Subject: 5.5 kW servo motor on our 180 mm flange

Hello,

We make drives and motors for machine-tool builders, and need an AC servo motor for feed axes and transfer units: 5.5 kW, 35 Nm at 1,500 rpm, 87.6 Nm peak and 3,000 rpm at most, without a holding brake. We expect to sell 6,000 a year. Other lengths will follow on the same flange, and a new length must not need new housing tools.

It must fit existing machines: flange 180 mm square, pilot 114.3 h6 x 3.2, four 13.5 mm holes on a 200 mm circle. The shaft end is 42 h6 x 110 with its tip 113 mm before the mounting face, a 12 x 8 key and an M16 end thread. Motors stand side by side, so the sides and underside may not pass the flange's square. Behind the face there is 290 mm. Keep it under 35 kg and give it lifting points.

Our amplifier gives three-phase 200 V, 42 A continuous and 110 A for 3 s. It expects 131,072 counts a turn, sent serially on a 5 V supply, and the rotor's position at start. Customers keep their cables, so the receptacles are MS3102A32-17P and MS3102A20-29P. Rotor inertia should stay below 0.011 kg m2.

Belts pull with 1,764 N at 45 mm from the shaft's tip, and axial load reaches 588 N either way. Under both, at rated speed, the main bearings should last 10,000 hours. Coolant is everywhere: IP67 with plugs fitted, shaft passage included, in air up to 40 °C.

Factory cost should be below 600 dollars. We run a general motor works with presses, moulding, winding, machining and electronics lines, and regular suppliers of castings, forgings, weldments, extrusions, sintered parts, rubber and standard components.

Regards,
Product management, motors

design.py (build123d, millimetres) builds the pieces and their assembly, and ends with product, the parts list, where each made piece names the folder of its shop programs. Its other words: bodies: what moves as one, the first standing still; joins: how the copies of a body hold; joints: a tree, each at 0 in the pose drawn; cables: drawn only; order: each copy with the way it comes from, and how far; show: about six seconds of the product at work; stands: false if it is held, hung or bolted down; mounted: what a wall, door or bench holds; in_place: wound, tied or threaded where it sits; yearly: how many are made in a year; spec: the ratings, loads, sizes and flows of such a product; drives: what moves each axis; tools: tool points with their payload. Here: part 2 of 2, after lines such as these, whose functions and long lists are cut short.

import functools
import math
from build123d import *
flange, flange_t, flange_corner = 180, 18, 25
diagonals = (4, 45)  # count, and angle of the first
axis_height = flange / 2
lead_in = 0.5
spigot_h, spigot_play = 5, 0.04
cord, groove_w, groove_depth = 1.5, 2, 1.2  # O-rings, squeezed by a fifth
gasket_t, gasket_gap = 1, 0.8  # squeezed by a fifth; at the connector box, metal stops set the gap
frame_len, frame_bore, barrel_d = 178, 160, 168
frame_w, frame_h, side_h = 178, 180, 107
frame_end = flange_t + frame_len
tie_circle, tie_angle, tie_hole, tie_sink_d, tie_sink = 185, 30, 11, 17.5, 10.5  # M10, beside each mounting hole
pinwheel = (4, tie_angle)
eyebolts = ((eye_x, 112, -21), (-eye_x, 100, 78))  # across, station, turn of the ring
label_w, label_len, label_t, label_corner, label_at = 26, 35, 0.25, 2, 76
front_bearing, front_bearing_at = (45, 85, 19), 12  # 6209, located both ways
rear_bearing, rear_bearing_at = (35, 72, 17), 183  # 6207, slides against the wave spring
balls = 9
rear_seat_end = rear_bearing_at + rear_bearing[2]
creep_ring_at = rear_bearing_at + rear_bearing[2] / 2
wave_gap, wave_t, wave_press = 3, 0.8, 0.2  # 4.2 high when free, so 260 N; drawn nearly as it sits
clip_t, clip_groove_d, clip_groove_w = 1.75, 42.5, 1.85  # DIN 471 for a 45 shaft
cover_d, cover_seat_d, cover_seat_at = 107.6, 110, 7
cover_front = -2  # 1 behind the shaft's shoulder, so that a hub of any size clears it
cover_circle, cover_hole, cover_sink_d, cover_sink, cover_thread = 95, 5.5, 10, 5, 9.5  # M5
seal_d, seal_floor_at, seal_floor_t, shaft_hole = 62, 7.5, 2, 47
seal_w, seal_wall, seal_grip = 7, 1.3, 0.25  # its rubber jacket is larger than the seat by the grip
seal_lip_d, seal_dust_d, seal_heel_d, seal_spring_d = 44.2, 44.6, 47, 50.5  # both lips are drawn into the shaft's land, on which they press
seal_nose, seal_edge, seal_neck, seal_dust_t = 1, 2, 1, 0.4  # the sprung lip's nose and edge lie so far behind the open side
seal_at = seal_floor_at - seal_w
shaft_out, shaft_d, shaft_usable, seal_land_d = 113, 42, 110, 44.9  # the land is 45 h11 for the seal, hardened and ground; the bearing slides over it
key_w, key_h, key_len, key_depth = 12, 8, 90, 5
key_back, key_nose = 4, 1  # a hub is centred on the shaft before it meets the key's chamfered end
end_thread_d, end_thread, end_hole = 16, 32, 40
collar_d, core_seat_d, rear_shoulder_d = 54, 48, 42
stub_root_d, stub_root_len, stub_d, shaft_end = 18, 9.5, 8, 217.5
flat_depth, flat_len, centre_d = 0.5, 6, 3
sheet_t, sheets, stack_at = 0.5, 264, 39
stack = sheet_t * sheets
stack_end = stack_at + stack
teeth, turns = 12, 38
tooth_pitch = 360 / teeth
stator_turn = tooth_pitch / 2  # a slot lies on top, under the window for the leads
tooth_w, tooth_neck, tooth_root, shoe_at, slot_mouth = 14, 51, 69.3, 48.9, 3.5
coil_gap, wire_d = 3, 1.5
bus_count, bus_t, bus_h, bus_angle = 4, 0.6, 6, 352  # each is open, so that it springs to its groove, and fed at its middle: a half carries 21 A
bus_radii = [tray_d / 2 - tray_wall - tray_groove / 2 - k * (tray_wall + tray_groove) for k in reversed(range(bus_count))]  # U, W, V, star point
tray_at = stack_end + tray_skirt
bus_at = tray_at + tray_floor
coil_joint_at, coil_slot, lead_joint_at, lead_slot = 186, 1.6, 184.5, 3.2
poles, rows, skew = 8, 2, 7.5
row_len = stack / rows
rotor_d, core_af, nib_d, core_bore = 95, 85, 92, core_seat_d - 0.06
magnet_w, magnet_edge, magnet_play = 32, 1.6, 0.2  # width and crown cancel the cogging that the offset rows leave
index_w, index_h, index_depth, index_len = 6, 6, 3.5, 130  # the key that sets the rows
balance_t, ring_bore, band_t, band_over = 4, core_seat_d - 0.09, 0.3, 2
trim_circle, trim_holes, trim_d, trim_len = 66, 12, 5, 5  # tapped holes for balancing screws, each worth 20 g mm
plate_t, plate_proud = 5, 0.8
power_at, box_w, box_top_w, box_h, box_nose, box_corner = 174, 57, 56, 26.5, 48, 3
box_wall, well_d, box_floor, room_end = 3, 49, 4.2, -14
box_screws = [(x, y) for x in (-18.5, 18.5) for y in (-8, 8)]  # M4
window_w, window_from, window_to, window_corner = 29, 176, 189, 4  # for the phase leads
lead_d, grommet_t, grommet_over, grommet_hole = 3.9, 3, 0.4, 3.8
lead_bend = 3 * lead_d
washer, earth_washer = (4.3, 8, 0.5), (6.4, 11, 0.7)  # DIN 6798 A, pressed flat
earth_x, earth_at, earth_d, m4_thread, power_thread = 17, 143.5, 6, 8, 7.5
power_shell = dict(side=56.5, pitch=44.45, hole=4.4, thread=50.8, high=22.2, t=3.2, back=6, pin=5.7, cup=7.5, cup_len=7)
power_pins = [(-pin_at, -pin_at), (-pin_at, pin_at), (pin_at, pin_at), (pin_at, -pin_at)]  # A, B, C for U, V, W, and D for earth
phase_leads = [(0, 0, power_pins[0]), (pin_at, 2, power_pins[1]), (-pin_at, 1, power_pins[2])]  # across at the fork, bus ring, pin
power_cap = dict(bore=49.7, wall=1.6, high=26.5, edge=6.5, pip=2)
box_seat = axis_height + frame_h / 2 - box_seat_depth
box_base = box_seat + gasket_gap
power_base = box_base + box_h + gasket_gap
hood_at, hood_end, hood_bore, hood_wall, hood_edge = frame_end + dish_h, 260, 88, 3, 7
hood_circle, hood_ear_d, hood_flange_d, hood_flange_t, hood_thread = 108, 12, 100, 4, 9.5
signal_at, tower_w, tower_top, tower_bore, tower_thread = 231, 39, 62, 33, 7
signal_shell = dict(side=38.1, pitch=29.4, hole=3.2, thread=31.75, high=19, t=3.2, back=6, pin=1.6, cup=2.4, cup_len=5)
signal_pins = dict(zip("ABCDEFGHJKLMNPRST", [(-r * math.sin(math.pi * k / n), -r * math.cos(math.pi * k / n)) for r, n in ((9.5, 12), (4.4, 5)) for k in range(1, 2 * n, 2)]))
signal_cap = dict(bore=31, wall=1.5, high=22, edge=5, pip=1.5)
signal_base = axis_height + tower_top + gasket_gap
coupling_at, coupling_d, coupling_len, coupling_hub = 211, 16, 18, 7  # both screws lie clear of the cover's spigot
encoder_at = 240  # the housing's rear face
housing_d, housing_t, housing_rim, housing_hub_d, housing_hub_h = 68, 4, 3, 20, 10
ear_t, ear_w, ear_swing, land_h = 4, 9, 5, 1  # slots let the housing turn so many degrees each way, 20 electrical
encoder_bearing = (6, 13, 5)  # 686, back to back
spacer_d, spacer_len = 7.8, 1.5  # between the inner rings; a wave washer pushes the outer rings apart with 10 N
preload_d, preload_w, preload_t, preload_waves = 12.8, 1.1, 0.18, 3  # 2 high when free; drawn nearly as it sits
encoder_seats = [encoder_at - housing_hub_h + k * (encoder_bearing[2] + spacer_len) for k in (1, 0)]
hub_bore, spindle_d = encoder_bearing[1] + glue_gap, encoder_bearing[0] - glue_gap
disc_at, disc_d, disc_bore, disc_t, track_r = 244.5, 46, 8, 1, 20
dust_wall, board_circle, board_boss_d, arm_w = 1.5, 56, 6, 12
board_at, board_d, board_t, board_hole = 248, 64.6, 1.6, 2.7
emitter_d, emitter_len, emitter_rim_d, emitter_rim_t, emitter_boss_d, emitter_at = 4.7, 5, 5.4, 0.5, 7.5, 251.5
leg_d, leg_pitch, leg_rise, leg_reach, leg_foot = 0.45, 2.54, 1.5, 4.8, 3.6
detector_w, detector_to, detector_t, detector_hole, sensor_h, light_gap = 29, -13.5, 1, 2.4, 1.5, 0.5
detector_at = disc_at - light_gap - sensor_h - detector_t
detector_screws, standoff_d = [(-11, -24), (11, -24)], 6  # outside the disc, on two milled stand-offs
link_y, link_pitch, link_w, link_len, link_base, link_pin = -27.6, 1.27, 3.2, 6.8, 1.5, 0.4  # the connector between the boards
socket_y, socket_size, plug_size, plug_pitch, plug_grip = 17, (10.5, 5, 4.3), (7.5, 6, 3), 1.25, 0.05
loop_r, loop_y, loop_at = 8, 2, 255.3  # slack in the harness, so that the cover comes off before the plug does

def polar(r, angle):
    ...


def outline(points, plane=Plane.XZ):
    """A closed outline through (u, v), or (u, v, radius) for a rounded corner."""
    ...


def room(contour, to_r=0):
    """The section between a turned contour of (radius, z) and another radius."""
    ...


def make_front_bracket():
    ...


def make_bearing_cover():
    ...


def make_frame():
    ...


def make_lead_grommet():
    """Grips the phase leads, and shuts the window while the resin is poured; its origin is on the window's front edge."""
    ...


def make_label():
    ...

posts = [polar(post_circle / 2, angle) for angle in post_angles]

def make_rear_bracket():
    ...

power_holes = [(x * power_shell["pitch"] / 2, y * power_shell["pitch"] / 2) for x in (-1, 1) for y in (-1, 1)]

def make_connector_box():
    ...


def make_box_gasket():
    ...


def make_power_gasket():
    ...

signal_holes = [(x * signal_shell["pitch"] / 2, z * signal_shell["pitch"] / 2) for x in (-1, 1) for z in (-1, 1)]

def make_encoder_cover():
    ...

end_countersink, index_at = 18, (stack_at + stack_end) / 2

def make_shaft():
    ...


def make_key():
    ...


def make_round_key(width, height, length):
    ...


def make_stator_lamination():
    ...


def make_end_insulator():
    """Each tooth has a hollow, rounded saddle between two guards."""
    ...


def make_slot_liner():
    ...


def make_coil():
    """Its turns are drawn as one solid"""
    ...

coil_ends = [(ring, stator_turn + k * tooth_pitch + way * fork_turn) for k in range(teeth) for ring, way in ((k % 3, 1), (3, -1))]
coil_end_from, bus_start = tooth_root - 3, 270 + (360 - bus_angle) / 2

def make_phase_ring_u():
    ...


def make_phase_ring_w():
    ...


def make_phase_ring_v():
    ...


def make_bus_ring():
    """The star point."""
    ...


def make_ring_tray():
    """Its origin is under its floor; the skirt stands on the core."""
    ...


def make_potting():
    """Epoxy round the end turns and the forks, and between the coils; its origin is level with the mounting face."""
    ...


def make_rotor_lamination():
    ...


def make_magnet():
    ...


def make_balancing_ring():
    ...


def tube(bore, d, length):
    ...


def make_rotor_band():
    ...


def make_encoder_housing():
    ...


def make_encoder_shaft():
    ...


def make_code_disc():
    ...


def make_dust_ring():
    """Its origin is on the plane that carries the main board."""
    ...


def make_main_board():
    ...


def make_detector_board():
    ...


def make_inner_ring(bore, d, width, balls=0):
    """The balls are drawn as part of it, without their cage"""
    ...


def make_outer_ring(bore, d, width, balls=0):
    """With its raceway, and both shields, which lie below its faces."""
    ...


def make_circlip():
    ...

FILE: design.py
def wave_washer(d, width, t, gap, waves):
    rise = (gap + wave_press - t) / 2
    rims = [Edge.make_spline([(*polar(r, a), rise * (1 + math.cos(math.radians(waves * a)))) for a in range(0, 360, 5)], periodic=True) for r in (d / 2 - width, d / 2)]
    with BuildPart() as part:
        add(Solid.extrude(Face.make_surface_from_curves(*rims), (0, 0, t)))
    return part.part


def make_wave_spring():
    return wave_washer(rear_bearing[1] - 1, 5, wave_t, wave_gap, 4)


def make_preload_spring():
    return wave_washer(preload_d, preload_w, preload_t, spacer_len, preload_waves)


def make_o_ring(bore):
    with BuildPart() as part:
        Torus((bore + cord) / 2, cord / 2)
    return part.part


def make_shaft_seal():
    """Its origin is on its open side. Rubber, steel insert and garter spring are drawn as one"""
    r, heel, web = (seal_d + seal_grip) / 2, seal_heel_d / 2, seal_w - seal_wall
    jacket = [(r - seal_wall, web, 0.5), (r - seal_wall, 0), (r - lead_in, 0), (r, lead_in), (r, seal_w - 2 * lead_in), (r - lead_in, seal_w)]
    dust_lip = [(seal_dust_d / 2, seal_w), (seal_dust_d / 2, seal_w - seal_dust_t), (heel, web)]
    sprung_lip = [(heel, web - seal_neck), (seal_lip_d / 2, seal_edge), (heel, seal_nose), (seal_spring_d / 2, seal_nose, 0.5), (seal_spring_d / 2, web - 2 * seal_neck, 0.5),
                  (heel + seal_neck, web - seal_neck), (heel + seal_neck, web)]
    with BuildPart() as part:
        revolve(outline(jacket + dust_lip + sprung_lip), Axis.Z)
    return part.part


def make_eyebolt():
    """DIN 580 M8."""
    ring_d, eye_d, collar, collar_h, shank = 36, 20, 20, 6, 13
    with BuildPart() as part:
        revolve(room([(3.4, -shank), (4, 0.6 - shank), (4, 0), (collar / 2, 0), (collar / 2, collar_h - 1, 1), (collar / 2 - 4, collar_h + 2)]), Axis.Z)
        with Locations(Location((0, 0, ring_d / 2 + 0.3), (90, 0, 90))):
            Torus((ring_d + eye_d) / 4, (ring_d - eye_d) / 4)
    return part.part


def make_receptacle(pins, side, pitch, hole, thread, high, t, back, pin, cup, cup_len):
    """A box-mounting receptacle with its key, pins and solder cups; its origin is under its flange."""
    bore, insert = thread / 2 - 2.6, t + 4
    with BuildPart() as part:
        with BuildSketch():
            RectangleRounded(side, side, (side - pitch) / 2 - 1)
            with GridLocations(pitch, pitch, 2, 2):
                Circle(hole / 2, mode=Mode.SUBTRACT)
        extrude(amount=t)
        revolve(room([(thread / 2 - 2.4, -back), (thread / 2 - 2.4, t), (thread / 2, t), (thread / 2, t + high - 1), (thread / 2 - 1, t + high), (bore, t + high), (bore, insert)]), Axis.Z)
        with Locations((0, -bore, insert)):
            Box(3, 3, high - 6, align=(Align.CENTER, Align.CENTER, Align.MIN))
        with Locations(*pins):
            add(tube(cup - 1, cup, cup_len).moved(Pos(0, 0, -back - cup_len)))
            with Locations((0, 0, insert)):
                Cylinder(pin / 2, high - 8, align=(Align.CENTER, Align.CENTER, Align.MIN))
    return part.part


def make_receptacle_gasket(side, pitch, hole, thread, **_):
    with BuildPart() as part:
        with BuildSketch():
            RectangleRounded(side, side, 1)
            Circle(thread / 2 - 2.2, mode=Mode.SUBTRACT)
            with GridLocations(pitch, pitch, 2, 2):
                Circle(hole / 2, mode=Mode.SUBTRACT)
        extrude(amount=gasket_t)
    return part.part


def make_cap(bore, wall, high, edge, pip):
    """A dipped vinyl cap, with the drip at its crown."""
    r = bore / 2
    with BuildPart() as part:
        revolve(outline([(r, 0), (r + wall, 0), (r + wall, high, edge), (2.5 * pip, high + 0.3, 5), (0.6 * pip, high + pip, 1), (0, high + pip), (0, high - wall), (r, high - wall, edge - wall - 1)]), Axis.Z)
    return part.part


def make_coupling():
    """Oldham, with a tapped hole in each hub; hubs and sliding disc are drawn as one"""
    r, middle = coupling_d / 2, coupling_len - coupling_hub
    with BuildPart() as part:
        revolve(outline([(stub_d / 2, 0), (r, 0), (r, coupling_hub), (r - 0.5, coupling_hub), (r - 0.5, middle), (r, middle), (r, coupling_len),
                         (encoder_bearing[0] / 2, coupling_len), (encoder_bearing[0] / 2, middle), (0, middle), (0, coupling_hub), (stub_d / 2, coupling_hub)]), Axis.Z)
        with BuildSketch(Plane.ZX), Locations((coupling_hub / 2, 0), (coupling_len - coupling_hub / 2, 0)):
            Circle(3 / 2)
        extrude(amount=r, mode=Mode.SUBTRACT)
    return part.part


def make_emitter():
    """A TO-18 can with its lens; both legs are formed back, with feet that lie on the main board. Its origin is under its rim."""
    r, top, board = emitter_d / 2, emitter_rim_t + leg_rise, board_at + board_t + leg_d / 2 - emitter_at
    with BuildPart() as part:
        revolve(outline([(0, emitter_rim_t), (emitter_rim_d / 2, emitter_rim_t), (emitter_rim_d / 2, 0), (r, 0), (r, 1.2 - emitter_len), (r - 0.3, 1.2 - emitter_len),
                         (r - 1.1, -emitter_len, 2), (0, -emitter_len)]), Axis.Z)
        for y in (-leg_pitch / 2, leg_pitch / 2):
            with BuildLine() as leg:
                FilletPolyline((0, y, emitter_rim_t), (0, y, top), (-leg_reach, y, top), (-leg_reach, y, board), (-leg_reach - leg_foot, y, board), radius=0.7)
            with BuildSketch(Plane.XY.offset(emitter_rim_t)), Locations((0, y)):
                Circle(leg_d / 2)
            sweep(path=leg.line)
    return part.part


link_h = board_at - detector_at - detector_t - link_base


def make_link_header():
    with BuildPart() as part:
        Box(link_len, link_w, link_base, align=(Align.CENTER, Align.CENTER, Align.MIN))
        with Locations((0, 0, link_base)), GridLocations(link_pitch, link_pitch, 5, 2):
            Box(link_pin, link_pin, link_h - 1, align=(Align.CENTER, Align.CENTER, Align.MIN))
    return part.part


def make_link_socket():
    with BuildPart() as part:
        Box(link_len, link_w, link_h, align=(Align.CENTER, Align.CENTER, Align.MIN))
        with GridLocations(link_pitch, link_pitch, 5, 2):
            Box(link_pin, link_pin, link_h - 0.5, align=(Align.CENTER, Align.CENTER, Align.MIN), mode=Mode.SUBTRACT)
    return part.part


def make_socket():
    with BuildPart() as part:
        Box(*socket_size, align=(Align.CENTER, Align.CENTER, Align.MIN))
        with Locations((0, 1 - socket_size[1] / 2, (socket_size[2] - plug_size[2]) / 2)):
            add(make_plug(-plug_grip), mode=Mode.SUBTRACT)
    return part.part


def make_plug(wider=0):
    with BuildPart() as part:
        Box(plug_size[0] + wider, *plug_size[1:], align=(Align.CENTER, Align.MIN, Align.MIN))
        with Locations((plug_pitch, 0, plug_size[2])):
            Box(1, plug_size[1], 0.3, align=(Align.CENTER, Align.MIN, Align.MIN))
    return part.part


lug_t, lug_reach, lug_barrel = 1, 16, 6


def make_earth_lug():
    with BuildPart() as part:
        with BuildSketch():
            Circle(earth_washer[1] / 2)
            Rectangle(lug_reach - 5, 4.5, align=(Align.MIN, Align.CENTER))
            Circle(earth_washer[0] / 2, mode=Mode.SUBTRACT)
        extrude(amount=lug_t)
        with Locations(Location((lug_reach - 6, 0, lug_barrel / 2 + 0.1), (0, 90, 0))):
            add(tube(lug_barrel - 2 * lug_t, lug_barrel, 6))
    return part.part


def shank(d, length):
    return [(0.38 * d, -length), (d / 2, 0.12 * d - length), (d / 2, 0)]


def make_socket_screw(d, length):
    """ISO 4762."""
    head, key = {4: (7, 3), 5: (8.5, 4), 10: (16, 8)}[d]
    with BuildPart() as part:
        revolve(room([*shank(d, length), (head / 2, 0), (head / 2, 0.9 * d), (head / 2 - 0.09 * d, d)]), Axis.Z)
        with BuildSketch(Plane.XY.offset(d)):
            RegularPolygon(key / 2, 6, major_radius=False)
        extrude(amount=-0.55 * d, mode=Mode.SUBTRACT)
    return part.part


def make_pan_screw(d, length):
    """ISO 7045."""
    head, high = {2: (4, 1.6), 2.5: (5, 2.1), 3: (5.6, 2.4), 4: (8, 3.1), 6: (12, 4.6)}[d]
    with BuildPart() as part:
        revolve(room([*shank(d, length), (head / 2, 0), (head / 2, high, 0.6 * high)]), Axis.Z)
        with BuildSketch(Plane.XY.offset(high)):
            Rectangle(d, 0.22 * d)
            Rectangle(0.22 * d, d)
        extrude(amount=-0.6 * high, mode=Mode.SUBTRACT)
    return part.part


def make_set_screw(d, length):
    """ISO 4026."""
    with BuildPart() as part:
        revolve(room(shank(d, length)), Axis.Z)
        with BuildSketch():
            RegularPolygon(d / 4, 6, major_radius=False)
        extrude(amount=-0.52 * d, mode=Mode.SUBTRACT)
    return part.part


# Places: the shaft lies along y, with the mounting face at y = 0
motor = Plane((0, 0, axis_height), x_dir=(-1, 0, 0), z_dir=(0, 1, 0)).location
flip, over, upright = Rot(180, 0, 0), Rot(0, 180, 0), Rot(-90, 0, 0)
frame_top = axis_height + frame_h / 2
earth_turn, earth_sweep = 200, 175  # the lug's heading, and the turn of its lead's loop
per_row = sheets // rows


def at(station, turn=0):
    return motor * Location((0, 0, station), (0, 0, turn))


def ring_of(station, d, count, first):
    return [at(station) * Pos(*polar(d / 2, first + k * 360 / count)) for k in range(count)]


if __name__ == "__main__":
    stator_lamination, rotor_lamination, magnet = make_stator_lamination(), make_rotor_lamination(), make_magnet()
    balancing_ring, eyebolt, lock_washer = make_balancing_ring(), make_eyebolt(), tube(*washer)
    frame_seal, tie_screw, m4_screw = make_o_ring(frame_bore - 2 * cord), make_socket_screw(10, 25), make_socket_screw(4, 12)
    assembly = Compound(children=[
        at(flange_t) * make_frame(),  # Frame-1
        at(0) * make_front_bracket(),  # Front bracket-1
        at(0) * make_bearing_cover(),  # Bearing cover-1
        at(seal_at) * make_shaft_seal(),  # Shaft seal-1
        at(frame_end) * make_rear_bracket(),  # Rear bracket-1
        at(hood_at) * make_encoder_cover(),  # Encoder cover-1
        Pos(0, power_at, box_base) * make_connector_box(),  # Connector box-1
        Pos(0, power_at, box_base - (gasket_t + gasket_gap) / 2) * make_box_gasket(),  # Box gasket-1
        Pos(0, label_at, frame_top) * make_label(),  # Label-1
        *[Location((x, y, frame_top), (0, 0, turn)) * eyebolt for x, y, turn in eyebolts],  # Eyebolt
        *[place * flip * tie_screw for place in ring_of(tie_sink, tie_circle, *pinwheel)],  # Tie screw
        *[place * tie_screw for place in ring_of(frame_end + plate_t, tie_circle, *pinwheel)],  # Tie screw
        *[place * flip * make_socket_screw(5, 12) for place in ring_of(cover_front + cover_sink, cover_circle, *diagonals)],  # Cover screw
        *[place * m4_screw for place in ring_of(hood_at + hood_flange_t, hood_circle, *diagonals)],  # Encoder cover screw
        *[Pos(x, power_at + y, box_base + box_floor) * lock_washer for x, y in box_screws],  # Lock washer
        *[Pos(x, power_at + y, power_base + power_shell["t"]) * lock_washer for x, y in power_holes],  # Lock washer
        *[Pos(x, power_at + y, box_base + box_floor + washer[2]) * m4_screw for x, y in box_screws],  # Box screw
        *[at(z) * frame_seal for z in (flange_t + spigot_h / 2, frame_end - spigot_h / 2)],  # Frame O-ring
        at(hood_at + spigot_h / 2) * make_o_ring(hood_bore - 2 * cord),  # Cover O-ring-1
        at(cover_seat_at + spigot_h / 2) * make_o_ring(front_bearing[1] - 2 * cord),  # Bearing cover O-ring-1
        at(creep_ring_at) * make_o_ring(rear_bearing[1]),  # Bearing seat O-ring-1
        *[at(stack_at + k * sheet_t, stator_turn) * stator_lamination for k in range(sheets)],  # Stator lamination
        *[place * make_end_insulator() for place in (at(stack_at, stator_turn) * flip, at(stack_end, stator_turn))],  # End insulator
        *[at(index_at, stator_turn + k * tooth_pitch) * make_slot_liner() for k in range(teeth)],  # Slot liner
        *[at(index_at, stator_turn + k * tooth_pitch) * make_coil() for k in range(teeth)],  # Coil
        Pos(0, window_from, axis_height + frame_bore / 2) * make_lead_grommet(),  # Lead grommet-1
        at(0) * make_potting(),  # Potting-1
        at(tray_at) * make_ring_tray(),  # Ring tray-1
        at(bus_at) * make_phase_ring_u(),  # Phase ring U-1
        at(bus_at) * make_phase_ring_w(),  # Phase ring W-1
        at(bus_at) * make_phase_ring_v(),  # Phase ring V-1
        at(bus_at) * make_bus_ring(),  # Bus ring-1
        at(0) * make_shaft(),  # Shaft-1
        at(key_back - shaft_out) * Pos(0, shaft_d / 2 - key_depth) * make_key(),  # Key-1
        at(index_at) * Pos(0, core_seat_d / 2 - index_depth) * make_round_key(index_w, index_h, index_len),  # Rotor key-1
        *[at(stack_at + k * sheet_t) * rotor_lamination for k in range(per_row)],  # Rotor lamination
        *[at(stack_at + row_len + (k + 1) * sheet_t) * over * rotor_lamination for k in range(per_row)],  # Rotor lamination
        *[at(stack_at + row * row_len, k * 360 / poles + (0.5 - row) * skew) * Pos(0, core_af / 2) * magnet for row in range(rows) for k in range(poles)],  # Magnet
        *[place * flip * balancing_ring for place in (at(stack_at), at(stack_end + balance_t))],  # Balancing ring
        *[place * Pos(0, trim_circle / 2) * make_set_screw(trim_d, trim_len) for place in (at(stack_at - trim_len) * over, at(stack_end + trim_len))],  # Balancing screw
        at(stack_at - band_over) * make_rotor_band(),  # Rotor band-1
        at(front_bearing_at) * make_inner_ring(*front_bearing, balls),  # Front bearing inner-1
        at(front_bearing_at) * make_outer_ring(*front_bearing, balls),  # Front bearing outer-1
        at(rear_bearing_at) * make_inner_ring(*rear_bearing, balls),  # Rear bearing inner-1
        at(rear_bearing_at) * make_outer_ring(*rear_bearing, balls),  # Rear bearing outer-1
        at(front_bearing_at - clip_t) * make_circlip(),  # Circlip-1
        at(rear_seat_end - wave_press / 2) * make_wave_spring(),  # Wave spring-1
        at(coupling_at) * make_coupling(),  # Coupling-1
        *[at(coupling_at + z) * Pos(0, r + 4) * upright * make_set_screw(3, 4) for z, r in ((coupling_hub / 2, stub_d / 2 - flat_depth), (coupling_len - coupling_hub / 2, spindle_d / 2))],  # Set screw
        at(encoder_at) * make_encoder_housing(),  # Encoder housing-1
        *[at(encoder_at - land_h) * Pos(x, y) * make_pan_screw(3, 10) for x, y in posts],  # Encoder screw
        *[at(z) * make_inner_ring(*encoder_bearing) for z in encoder_seats],  # Encoder bearing inner
        *[at(z) * make_outer_ring(*encoder_bearing) for z in encoder_seats],  # Encoder bearing outer
        at(encoder_seats[0] - spacer_len) * tube(encoder_bearing[0] + 0.05, spacer_d, spacer_len),  # Encoder spacer-1
        at(encoder_seats[0] - spacer_len - wave_press / 2) * make_preload_spring(),  # Preload spring-1
        at(disc_at) * make_encoder_shaft(),  # Encoder shaft-1
        at(disc_at) * make_code_disc(),  # Code disc-1
        at(detector_at) * make_detector_board(),  # Detector board-1
        at(detector_at + detector_t) * Pos(0, link_y) * make_link_header(),  # Link header-1
        at(board_at - link_h) * Pos(0, link_y) * make_link_socket(),  # Link socket-1
        *[at(detector_at + detector_t) * Pos(x, y) * make_pan_screw(2, 5) for x, y in detector_screws],  # Detector screw
        at(board_at) * make_dust_ring(),  # Dust ring-1
        at(emitter_at) * Pos(0, -track_r) * make_emitter(),  # Emitter-1
        at(board_at) * make_main_board(),  # Main board-1
        *[place * make_pan_screw(2.5, 14) for place in ring_of(board_at + board_t, board_circle, *diagonals)],  # Board screw
        at(board_at + board_t) * Pos(0, socket_y) * make_socket(),  # Board socket-1
        at(board_at + board_t + (socket_size[2] - plug_size[2]) / 2) * Pos(0, socket_y + 1 - socket_size[1] / 2) * make_plug(),  # Harness plug-1
        Pos(0, power_at, power_base - (gasket_t + gasket_gap) / 2) * make_power_gasket(),  # Power gasket-1
        Pos(0, power_at, power_base) * make_receptacle(power_pins, **power_shell),  # Power receptacle-1
        *[Pos(x, power_at + y, power_base + power_shell["t"] + washer[2]) * make_pan_screw(4, 10) for x, y in power_holes],  # Power screw
        Pos(0, power_at, power_base + power_shell["t"]) * make_cap(**power_cap),  # Power cap-1
        Pos(0, signal_at, signal_base - (gasket_t + gasket_gap) / 2) * make_receptacle_gasket(**signal_shell),  # Signal gasket-1
        Pos(0, signal_at, signal_base) * make_receptacle(signal_pins.values(), **signal_shell),  # Signal receptacle-1
        *[Pos(x, signal_at + y, signal_base + signal_shell["t"]) * make_pan_screw(3, 10) for x, y in signal_holes],  # Signal screw
        Pos(0, signal_at, signal_base + signal_shell["t"]) * make_cap(**signal_cap),  # Signal cap-1
        Location((earth_x, earth_at, box_seat), (0, 0, earth_turn)) * make_earth_lug(),  # Earth lug-1
        Pos(earth_x, earth_at, box_seat + lug_t) * tube(*earth_washer),  # Earth washer-1
        Pos(earth_x, earth_at, box_seat + lug_t + earth_washer[2]) * make_pan_screw(earth_d, 12),  # Earth screw-1
    ])


def copies(name, count, first=1):
    return [f"{name}-{k}" for k in range(first, first + count)]


def made(folder, material, finish, **more):
    return {"folder": folder, "material": material, "finish": finish, **more}


def bought(name, finish, material, grams, **more):
    return {"bought": name, "finish": finish, "material": material, "grams": grams, **more}


def wire(d, finish, *points):
    """A lead through (place, direction) pairs, as seen from the rear."""
    return {"d": d, "finish": finish, "through": [["stator", tuple((motor * Pos(p)).position), (-way[0], way[2], way[1])] for p, way in points]}


def phase_lead(x, ring, pin, finish):
    """From its fork straight through the grommet, then in two even bends to its solder cup."""
    start, cup = Vector(x, math.sqrt((bus_radii[ring] + bus_t / 2) ** 2 - x * x), lead_joint_at), Vector(-pin[0], power_cups, power_at + pin[1])
    aside, up = Vector(cup.X - x, 0, cup.Z - start.Z), Vector(0, 1, 0)
    rise = max(math.sqrt(aside.length * (4 * lead_bend - aside.length)), power_cups - frame_bore / 2 - grommet_t)
    foot, lean = cup - aside - up * rise, 2 * math.atan2(aside.length, rise)
    return wire(lead_d, finish, (start, (0, 1, 0)), (foot, (0, 1, 0)), ((foot + cup) / 2, tuple(up * math.cos(lean) + aside.normalized() * math.sin(lean))), (cup, (0, 1, 0)))


def earth_lead():
    """From pin D down, round a loop in the box's nose, to the lug."""
    cup, level = Vector(power_pins[3][0], power_at + power_pins[3][1], axis_height + power_cups), box_seat + lug_barrel / 2 + 0.1
    centre = Vector(earth_x, earth_at, level) + Vector(polar(lug_reach, earth_turn)) + Vector(polar(lead_bend, earth_turn - 90))
    headings = [earth_turn - earth_sweep * k / 4 for k in range(4, -1, -1)]
    foot = Vector(cup.X, cup.Y, level) - Vector(polar(lead_bend, headings[0]))
    points = [(foot, headings[0]), *((centre + Vector(polar(lead_bend, heading + 90)), heading) for heading in headings)]
    return {"d": lead_d, "finish": "green rubber", "through": [["stator", tuple(cup), (0, 0, -1)], *(["stator", tuple(p), (*polar(-1, heading), 0)] for p, heading in points)]}


def coil_end(ring, angle):
    """From the top of the coil, over its guard, into a fork."""
    out = (*polar(1, angle), 0)
    return wire(wire_d, "copper", ((*polar(coil_end_from, angle), coil_joint_at - 1.4), (*out[:2], 1)), ((*polar(tooth_root, angle), coil_joint_at), out), ((*polar(bus_radii[ring], angle), coil_joint_at), out))


def harness_lead(k, pin, finish):
    """From the k-th pole of the plug, once round the loop and over the board's rim, to a pin of the receptacle."""
    (x, z), (y, level), across = signal_pins[pin], plug_mouth, (k - 2) * plug_pitch
    r = loop_r + across
    return wire(1, finish, ((across, y, level), (0, 1, 0)), ((-loop_r, y + r, level + 1), (-1, 0, 0.1)), ((-loop_r - r, y, level + 2), (0, -1, 0.1)),
                ((-loop_r - r, loop_y, loop_at), (0, -1, 0)), ((-loop_r, loop_y - r, loop_at), (1, 0, 0)), ((across, loop_y, loop_at), (0, 1, 0)),
                ((across, housing_d / 2 - 4, loop_at), (0, 1, 0)), ((across, housing_d / 2 + 4.5, board_at - 1), (0, 0, -1)), ((-x, signal_cups, signal_at + z), (0, 1, 0)))


def put(names, way, travel):
    return {"put": [names] if isinstance(names, str) else names, "from": way, "travel": travel}


front, rear, above, below = [0, -1, 0], [0, 1, 0], [0, 0, 1], [0, 0, -1]
black, bright = "#1d1e24 paint", "bright steel"
power_cups = power_base - axis_height - power_shell["back"] - power_shell["cup_len"]
signal_cups = signal_base - axis_height - signal_shell["back"] - signal_shell["cup_len"]
plug_mouth = (socket_y + 1 - socket_size[1] / 2 + plug_size[1], board_at + board_t + socket_size[2] / 2)
bus_rings = ["Phase ring U-1", "Phase ring W-1", "Phase ring V-1", "Bus ring-1"]
link = "floating board-to-board connector, 10 poles, 1.27 pitch, 5.5 high, 50 V 1 A, to 125 C"

product = {
    "name": "AC servo motor, 5.5 kW, 180 mm flange",
    "yearly": 6000,
    "pieces": {
        "Frame": made("frame", "aluminium 6063-T6", black),
        "Front bracket": made("front_bracket", "aluminium A380", "aluminium", inside=black),  # black but for its turned faces
        "Bearing cover": made("bearing_cover", "aluminium A380", "#9a9a9e aluminium"),
        "Rear bracket": made("rear_bracket", "aluminium A380", black),
        "Encoder cover": made("encoder_cover", "aluminium A380", black),
        "Connector box": made("connector_box", "aluminium A380", black),
        "Box gasket": made("box_gasket", "rubber NBR", "black rubber"),
        "Power gasket": made("power_gasket", "rubber NBR", "black rubber"),
        "Lead grommet": made("lead_grommet", "silicone", "#b5462f rubber"),
        "Label": made("label", "PET", "white plastic"),
        "Shaft": made("shaft", "steel C45", bright, threads=[{"male": False, "d": end_thread_d, "pitch": 2, "from": [0, 0, -shaft_out], "to": [0, 0, end_thread - shaft_out]}]),
        # The strip of both cores comes coated with bonding varnish; each stack is baked and fitted as one, but listed sheet by sheet
        "Stator lamination": made("stator_lamination", "electrical steel M400-50A", "grey steel"),
        "Rotor lamination": made("rotor_lamination", "electrical steel M400-50A", "grey steel"),
        "End insulator": made("end_insulator", "PPS-GF40", "#d8cfb4 plastic"),
        "Ring tray": made("ring_tray", "PPS-GF40", "#d8cfb4 plastic"),
        **{f"Phase ring {phase}": made(f"phase_ring_{phase.lower()}", "copper", "copper") for phase in "UVW"},
        "Bus ring": made("bus_ring", "copper", "copper"),
        "Balancing ring": made("balancing_ring", "stainless steel 304", "stainless steel"),
        "Encoder housing": made("encoder_housing", "aluminium A380", "aluminium"),
        "Encoder shaft": made("encoder_shaft", "stainless steel 303", "stainless steel"),
        "Dust ring": made("dust_ring", "PBT-GF30", "black plastic"),
        "Main board": made("main_board", "FR4", "green plastic"),
        "Detector board": made("detector_board", "FR4", "green plastic"),
        "Slot liner": bought("aramid slot liner 0.25, class F, creased", "#e8dcb0 plastic", "aramid paper", 2),
        "Coil": bought(f"enamelled copper winding wire {wire_d}, class H, {turns} turns, 10.5 A", "copper", "copper", 197),  # the wire is bought, and wound here
        "Potting": bought("filled two-part epoxy potting resin, class F", "#8a5a22 plastic", "epoxy", 600),  # the resin is bought, and poured here
        "Magnet": bought(f"NdFeB N38UH bread-loaf magnet {magnet_w} x 5 x 66", "nickel", "NdFeB", 61),
        "Rotor band": bought("resin-glass banding tape 0.3", "#b9b27a plastic", "glass fibre", 23),  # the tape is bought, and wound and cured here
        "Key": bought("parallel key DIN 6885 AB 12 x 8 x 90", bright, "steel C45", 67),

        "Rotor key": bought("key steel DIN 6880 6 x 6, cut to 130 with round ends", bright, "steel C45", 36),
        "Front bearing inner": bought("deep-groove ball bearing 6209-2Z C3, 45 x 85 x 19", bright, "bearing steel 100Cr6", 210),
        "Front bearing outer": bought("deep-groove ball bearing 6209-2Z C3, 45 x 85 x 19", bright, "bearing steel 100Cr6", 210),
        "Rear bearing inner": bought("deep-groove ball bearing 6207-2Z C3, 35 x 72 x 17", bright, "bearing steel 100Cr6", 145),
        "Rear bearing outer": bought("deep-groove ball bearing 6207-2Z C3, 35 x 72 x 17", bright, "bearing steel 100Cr6", 145),
        "Encoder bearing inner": {"bought": "BEARING 686"},
        "Encoder bearing outer": {"bought": "BEARING 686"},
        "Encoder spacer": bought("ground spacer ring 6 x 7.8 x 1.5", "stainless steel", "stainless steel 303", 0.2),
        "Preload spring": bought("wave spring washer 12.8 x 10.6 x 0.18, three waves, 2 free, 10 N at 1.5", "blackened steel", "spring steel", 0.06, flexible=True),
        "Circlip": bought("circlip DIN 471 45 x 1.75", "blackened steel", "spring steel", 8, flexible=True),
        "Wave spring": bought("wave spring washer 71 x 61 x 0.8, four waves, 4.2 free, 260 N at 3", "blackened steel", "spring steel", 6.5, flexible=True),
        "Shaft seal": bought("radial shaft seal DIN 3760 AS (TC) 45 x 62 x 7, FKM, with dust lip and stainless garter spring", "#626266 rubber", "rubber FKM", 16),
        "Frame O-ring": {"bought": "ORING 157x1.5", "material": "rubber NBR"},
        "Cover O-ring": {"bought": "ORING 85x1.5", "material": "rubber NBR"},
        "Bearing cover O-ring": {"bought": "ORING 82x1.5", "material": "rubber NBR"},
        "Bearing seat O-ring": {"bought": "ORING 72x1.5", "material": "rubber NBR"},
        "Coupling": bought("Oldham coupling 16 x 18, bores 8 and 6", "aluminium", "aluminium 7075-T6", 8,
                           threads=[{"male": False, "d": 3, "pitch": 0.5, "from": [0, coupling_d / 2, z], "to": [0, d / 2, z]} for z, d in ((coupling_hub / 2, stub_d), (coupling_len - coupling_hub / 2, encoder_bearing[0]))]),
        "Code disc": bought("chrome-on-glass code disc 46 x 8 x 1, 2048 lines, index, 8-pole U V W tracks and centring ring", "clear", "glass", 4),
        "Emitter": bought("collimated point-source infrared LED for encoders, TO-18 with glass lens, 4 mm beam parallel within 1 degree, 850 nm, 1.6 V 50 mA, to 125 C", "nickel", "steel", 0.4),
        "Link header": bought(link, "black plastic", "PPS-GF40", 0.1),
        "Link socket": bought(link, "black plastic", "PPS-GF40", 0.2),
        "Board socket": bought("keyed wire-to-board socket, 5 poles, 1.25 pitch, 50 V 1 A", "white plastic", "PA6", 0.3),
        "Harness plug": bought("keyed crimp plug, 5 poles, 1.25 pitch, 50 V 1 A", "white plastic", "PA6", 0.2),
        # Shell, rubber insert and copper pins of each receptacle are drawn as one
        "Power receptacle": bought("receptacle MS3102A32-17P, 4 pins, 900 V 80 A", "#26272b paint", "aluminium A380", 150),
        "Signal receptacle": bought("receptacle MS3102A20-29P, 17 pins, 500 V 13 A", "#26272b paint", "aluminium A380", 42),
        "Signal gasket": bought("flange gasket for shell 20", "black rubber", "rubber CR", 1),
        "Power cap": bought("soft vinyl dust cap for shell 32", "#0e0e12 glossy plastic", "TPE", 10),
        "Signal cap": bought("soft vinyl dust cap for shell 20", "#0e0e12 glossy plastic", "TPE", 5),
        "Earth lug": bought("ring terminal DIN 46234 6-6, 6 mm2, M6, for the earth lead", "tin", "copper", 1.6),
        "Earth washer": bought("serrated lock washer DIN 6798 A 6.4", "zinc steel", "spring steel", 0.4),
        "Lock washer": bought("serrated lock washer DIN 6798 A 4.3", "zinc steel", "spring steel", 0.2),
        "Eyebolt": bought("eyebolt DIN 580 M8", "chrome", "steel C15E", 55, threads=[{"male": True, "d": 8, "pitch": 1.25, "from": [0, 0, 0], "to": [0, 0, -13]}]),
        # Screws without a lock washer go in with medium thread locker
        "Tie screw": {"bought": "ISO4762 M10x25", "finish": "blackened steel"},
        "Cover screw": {"bought": "ISO4762 M5x12", "finish": "blackened steel"},
        "Encoder cover screw": {"bought": "ISO4762 M4x12", "finish": "blackened steel"},
        "Box screw": {"bought": "ISO4762 M4x12", "finish": "blackened steel"},
        "Power screw": {"bought": "ISO7045 M4x10", "finish": "nickel"},
        "Signal screw": {"bought": "ISO7045 M3x10", "finish": "nickel"},
        "Earth screw": {"bought": "ISO7045 M6x12"},
        "Encoder screw": {"bought": "ISO7045 M3x10"},
        "Board screw": {"bought": "ISO7045 M2.5x14"},
        "Detector screw": {"bought": "ISO7045 M2x5"},
        "Set screw": {"bought": "ISO4026 M3x4"},
        "Balancing screw": {"bought": "ISO4026 M5x5"},
    },
    "bodies": {
        "stator": ["Frame-1"],
        "rotor": ["Shaft-1", "Key-1", "Rotor key-1", *copies("Rotor lamination", sheets), *copies("Magnet", poles * rows), *copies("Balancing ring", 2), *copies("Balancing screw", 2), "Rotor band-1",
                  "Front bearing inner-1", "Rear bearing inner-1", "Circlip-1", "Coupling-1", *copies("Set screw", 2), "Encoder shaft-1", *copies("Encoder bearing inner", 2), "Encoder spacer-1", "Code disc-1"],
    },
    "joins": [
        *[[sheet, "Frame-1", "press"] for sheet in copies("Stator lamination", sheets)],  # shrunk in, with the frame at 150 C
        ["Lead grommet-1", "Frame-1", "press"],
        ["Shaft seal-1", "Bearing cover-1", "press"],
        *[[sheet, "Shaft-1", "press"] for sheet in copies("Rotor lamination", sheets)],
        *[[piece, "Potting-1", "glue"] for piece in (*copies("Coil", teeth), *copies("End insulator", 2), *copies("Slot liner", teeth), "Ring tray-1", *bus_rings, "Frame-1")],
        *[[f"Magnet-{k + 1}", f"Rotor lamination-{k // poles * per_row + per_row // 2}", "glue"] for k in range(poles * rows)],  # to every sheet of its row
        *[["Rotor band-1", ring, "glue"] for ring in copies("Balancing ring", 2)],  # and to the magnets, by its own resin
        *[[piece, "Shaft-1", "press"] for piece in (*copies("Balancing ring", 2), "Front bearing inner-1", "Rear bearing inner-1", "Key-1", "Rotor key-1")],
        ["Circlip-1", "Shaft-1", "snap"],
        *[[ring, "Encoder shaft-1", "glue"] for ring in copies("Encoder bearing inner", 2)],
        *[[ring, "Encoder housing-1", "glue"] for ring in copies("Encoder bearing outer", 2)],
        ["Code disc-1", "Encoder shaft-1", "glue"],
        ["Emitter-1", "Dust ring-1", "glue"],
        *[[piece, "Main board-1", "solder"] for piece in ("Board socket-1", "Link socket-1", "Emitter-1")],
        ["Link header-1", "Detector board-1", "solder"],
        ["Harness plug-1", "Board socket-1", "press"],
        ["Label-1", "Frame-1", "glue"],
        ["Power cap-1", "Power receptacle-1", "press"],  # both caps pull off by hand for the plugs
        ["Signal cap-1", "Signal receptacle-1", "press"],
    ],
    "joints": [{"name": "shaft", "type": "hinge", "on": "stator", "moves": "rotor", "at": [0, 0, axis_height], "axis": front}],
    "drives": [{"joint": "shaft", "by": ["Coil-1", "Magnet-1"], "rated": 35, "peak": 87.6, "speed": 18000, "brake": False}],  # all coils drive all magnets
    "tools": [{"on": "Shaft-1", "at": [0, -shaft_out + key_len / 2, axis_height], "payload_kg": 180}],
    # Power: three-phase 200 V from the amplifier, 42 A rated and 110 A for 3 s, on pins A, B, C; 6 mm2 leads for 200 C, sleeved at their cups, to the forks of the U, V, W rings; each coil lies between its ring and the star ring.
    # Earth: pin D, 6 mm2, to an M6 screw of its own on the frame's milled, bare seat. The box stands on that seat with bare feet; the receptacle stands on the box's bare bosses, and its lock washers cut through its finish.
    # Breaker, overload trip, contactor and dynamic brake are the amplifier's; the motor has no holding brake.
    # Encoder: 5 V 0.15 A from the amplifier on pins H and G, RS-485 data on C and D, frame ground on J; five leads to the main board's keyed plug. J reaches the housing through two plated holes and their screws.
    # The main board makes 3.3 V for its chips, the emitter (on its own legs) and the detector board (ten poles of the link: supply, return, sine, cosine, their square waves, index, and three pole signals).
    "cables": [
        *[phase_lead(*lead, colour) for lead, colour in zip(phase_leads, ("red rubber", "white rubber", "black rubber"))],
        earth_lead(),
        *[coil_end(*end) for end in coil_ends],
        *[harness_lead(k, pin, f"{colour} rubber") for k, (pin, colour) in enumerate(zip("JHGDC", ("green", "red", "black", "white", "blue")))],
    ],
    "order": [
        {"group": "wound stator", "steps": [
            {"put": ["Stator lamination-1"]},
            *[put(sheet, rear, 5) for sheet in copies("Stator lamination", sheets - 1, 2)],
            put(copies("Slot liner", teeth), rear, stack + 10),
            put("End insulator-1", front, 10),
            put("End insulator-2", rear, 10),
            {"put": copies("Coil", teeth), "in_place": "wound"},
            put("Ring tray-1", rear, 25),
            put(bus_rings, rear, 20)]},  # the 24 coil ends are laid in their forks and TIG-welded from the rear, 8 above the tray
        {"group": "rotor", "steps": [
            {"put": ["Shaft-1"]},
            put("Balancing ring-1", rear, 190),
            put("Rotor key-1", above, 15),
            *[step for row in range(rows) for step in (*[put(sheet, rear, 185) for sheet in copies("Rotor lamination", per_row, row * per_row + 1)],
                                                       put(copies("Magnet", poles, row * poles + 1), rear, 185))],
            put("Balancing ring-2", rear, 50),
            {"put": ["Rotor band-1"], "in_place": "wound"},
            # Balanced in two planes to G2.5 (74 g mm), with a half key: the two screws drawn make up for the room over the rotor's key, and each rotor gets more as it needs
            put("Balancing screw-1", front, 15),
            put("Balancing screw-2", rear, 15),
            put(["Rear bearing inner-1", "Rear bearing outer-1"], rear, 40)]},
        {"group": "front cover", "steps": [
            {"put": ["Bearing cover-1"]},
            put("Shaft seal-1", front, 15),  # pressed to the floor by its rim, with bearing grease between its lips
            put("Bearing cover O-ring-1", rear, 10)]},
        {"group": "drive end", "steps": [
            {"put": ["Front bracket-1"]},
            put("Frame O-ring-1", rear, 20),
            put(["Front bearing inner-1", "Front bearing outer-1"], front, 40),
            put("@rotor", rear, 155),
            put("Circlip-1", front, 130),
            put("@front cover", front, 130),  # over a thin fitting sleeve, which keeps the lips off the keyway and the shoulder
            put(copies("Cover screw", 4), front, 25)]},
        {"group": "rear end", "steps": [
            {"put": ["Rear bracket-1"]},
            put("Frame O-ring-2", front, 20),
            put("Cover O-ring-1", rear, 35),
            put("Wave spring-1", front, 25),
            put("Bearing seat O-ring-1", front, 15)]},
        {"group": "detector", "steps": [
            {"put": ["Detector board-1"]},
            put("Link header-1", rear, 10)]},
        {"group": "encoder head", "steps": [  # soldered on the bench; it plugs onto the detector, and lifts off again as one
            {"put": ["Main board-1"]},
            put("Board socket-1", rear, 10),
            put("Link socket-1", front, 10),
            put("Dust ring-1", front, 15),
            put("Emitter-1", rear, 10)]},
        {"group": "encoder", "steps": [
            {"put": ["Encoder housing-1"]},
            put(["Encoder bearing inner-1", "Encoder bearing outer-1"], front, 15),
            put("Encoder shaft-1", rear, 30),
            put(["Encoder spacer-1", "Preload spring-1"], front, 20),
            put(["Encoder bearing inner-2", "Encoder bearing outer-2"], front, 20),  # held on the spacer while the glue cures, which keeps the spring's preload and takes up the seats' play
            put("Code disc-1", rear, 10),  # its centring ring is trued on the turning spindle under a camera, and then its glue is cured by light
            put("@detector", below, 25),
            put(copies("Detector screw", 2), rear, 10),  # tightened when the board has been trimmed under a lamp to a round sine and cosine
            put("@encoder head", rear, 15),
            put(copies("Board screw", 4), rear, 20)]},
        {"group": "hood", "steps": [
            {"put": ["Encoder cover-1"]},
            put("Signal gasket-1", above, 10),
            put("Signal receptacle-1", above, 20),  # comes with its harness soldered on; the plug drops through the tower
            put(copies("Signal screw", 4), above, 35)]},
        {"put": ["Frame-1"]},
        put("@wound stator", rear, 180),  # without leads, with 0.24 of play for the core and 0.7 for the tray in the hot frame, and with the three empty forks under the window
        put("Lead grommet-1", above, 20),
        put("Earth lug-1", above, 10),
        put("Earth washer-1", above, 10),
        put("Earth screw-1", above, 15),
        put("Box gasket-1", above, 10),
        put("Connector box-1", above, 15),
        put(copies("Lock washer", 4), above, 30),
        put(copies("Box screw", 4), above, 40),
        put("Power gasket-1", above, 10),
        # The receptacle comes with its phase leads soldered on, and they slide down through the grommet; the earth lead's loop reaches pin D while it is 30 above the box
        put("Power receptacle-1", above, 20),
        put(copies("Lock washer", 4, 5), above, 30),
        put(copies("Power screw", 4), above, 40),
        {"put": ["Potting-1"], "in_place": "poured"},  # after the phase leads are welded in their forks and trimmed, through the frame's open rear end
        put("@drive end", front, 220),  # between centres, on a fixture whose rear centre reaches through the stator to the bare stub
        put(copies("Tie screw", 4), front, 40),
        put("@rear end", rear, 50),
        put(copies("Tie screw", 4, 5), rear, 40),
        put("Coupling-1", rear, 15),
        put("Set screw-1", above, 10),
        # Phasing: direct current from U to V and W holds the rotor; the encoder goes on with its spindle turned to the index, and is trimmed in its slots against the back-EMF
        put("@encoder", rear, 25),
        put("Set screw-2", above, 10),
        put(copies("Encoder screw", 3), rear, 30),
        put("Harness plug-1", above, 10),
        put("@hood", rear, 55),
        put(copies("Encoder cover screw", 4), rear, 65),
        put(["Key-1", "Label-1", "Power cap-1", "Signal cap-1", *copies("Eyebolt", 2)], above, 30),
    ],
    "show": [{"move": {"shaft": 90}, "seconds": 0.8}, {"move": {"shaft": -90}, "seconds": 1}, {"move": {"shaft": 1080}, "seconds": 2.5, "steady": True}, {"move": {"shaft": 0}, "seconds": 1.7}],
    "stands": False,
    "mounted": ["Front bracket-1"],
    # IP67 holds with the plugs on; the shaft seal closes the shaft's passage
    "spec": {"size": [flange, shaft_out + hood_end, None], "grams": 30000, "volts": 200, "watts": 5500, "ip": 67, "mates": [["Front bracket-1", "PCD 200"], ["Shaft-1", "M16"]],
             "loads": [{"on": "Shaft-1", "newtons": 1764, "way": [0, 0, -1], "at": [0, -shaft_out + key_len / 2, axis_height]},
                       {"on": "Shaft-1", "newtons": 588, "way": rear, "at": [0, -shaft_out, axis_height]},
                       {"joint": "shaft", "newton_metres": 87.6}]},
}
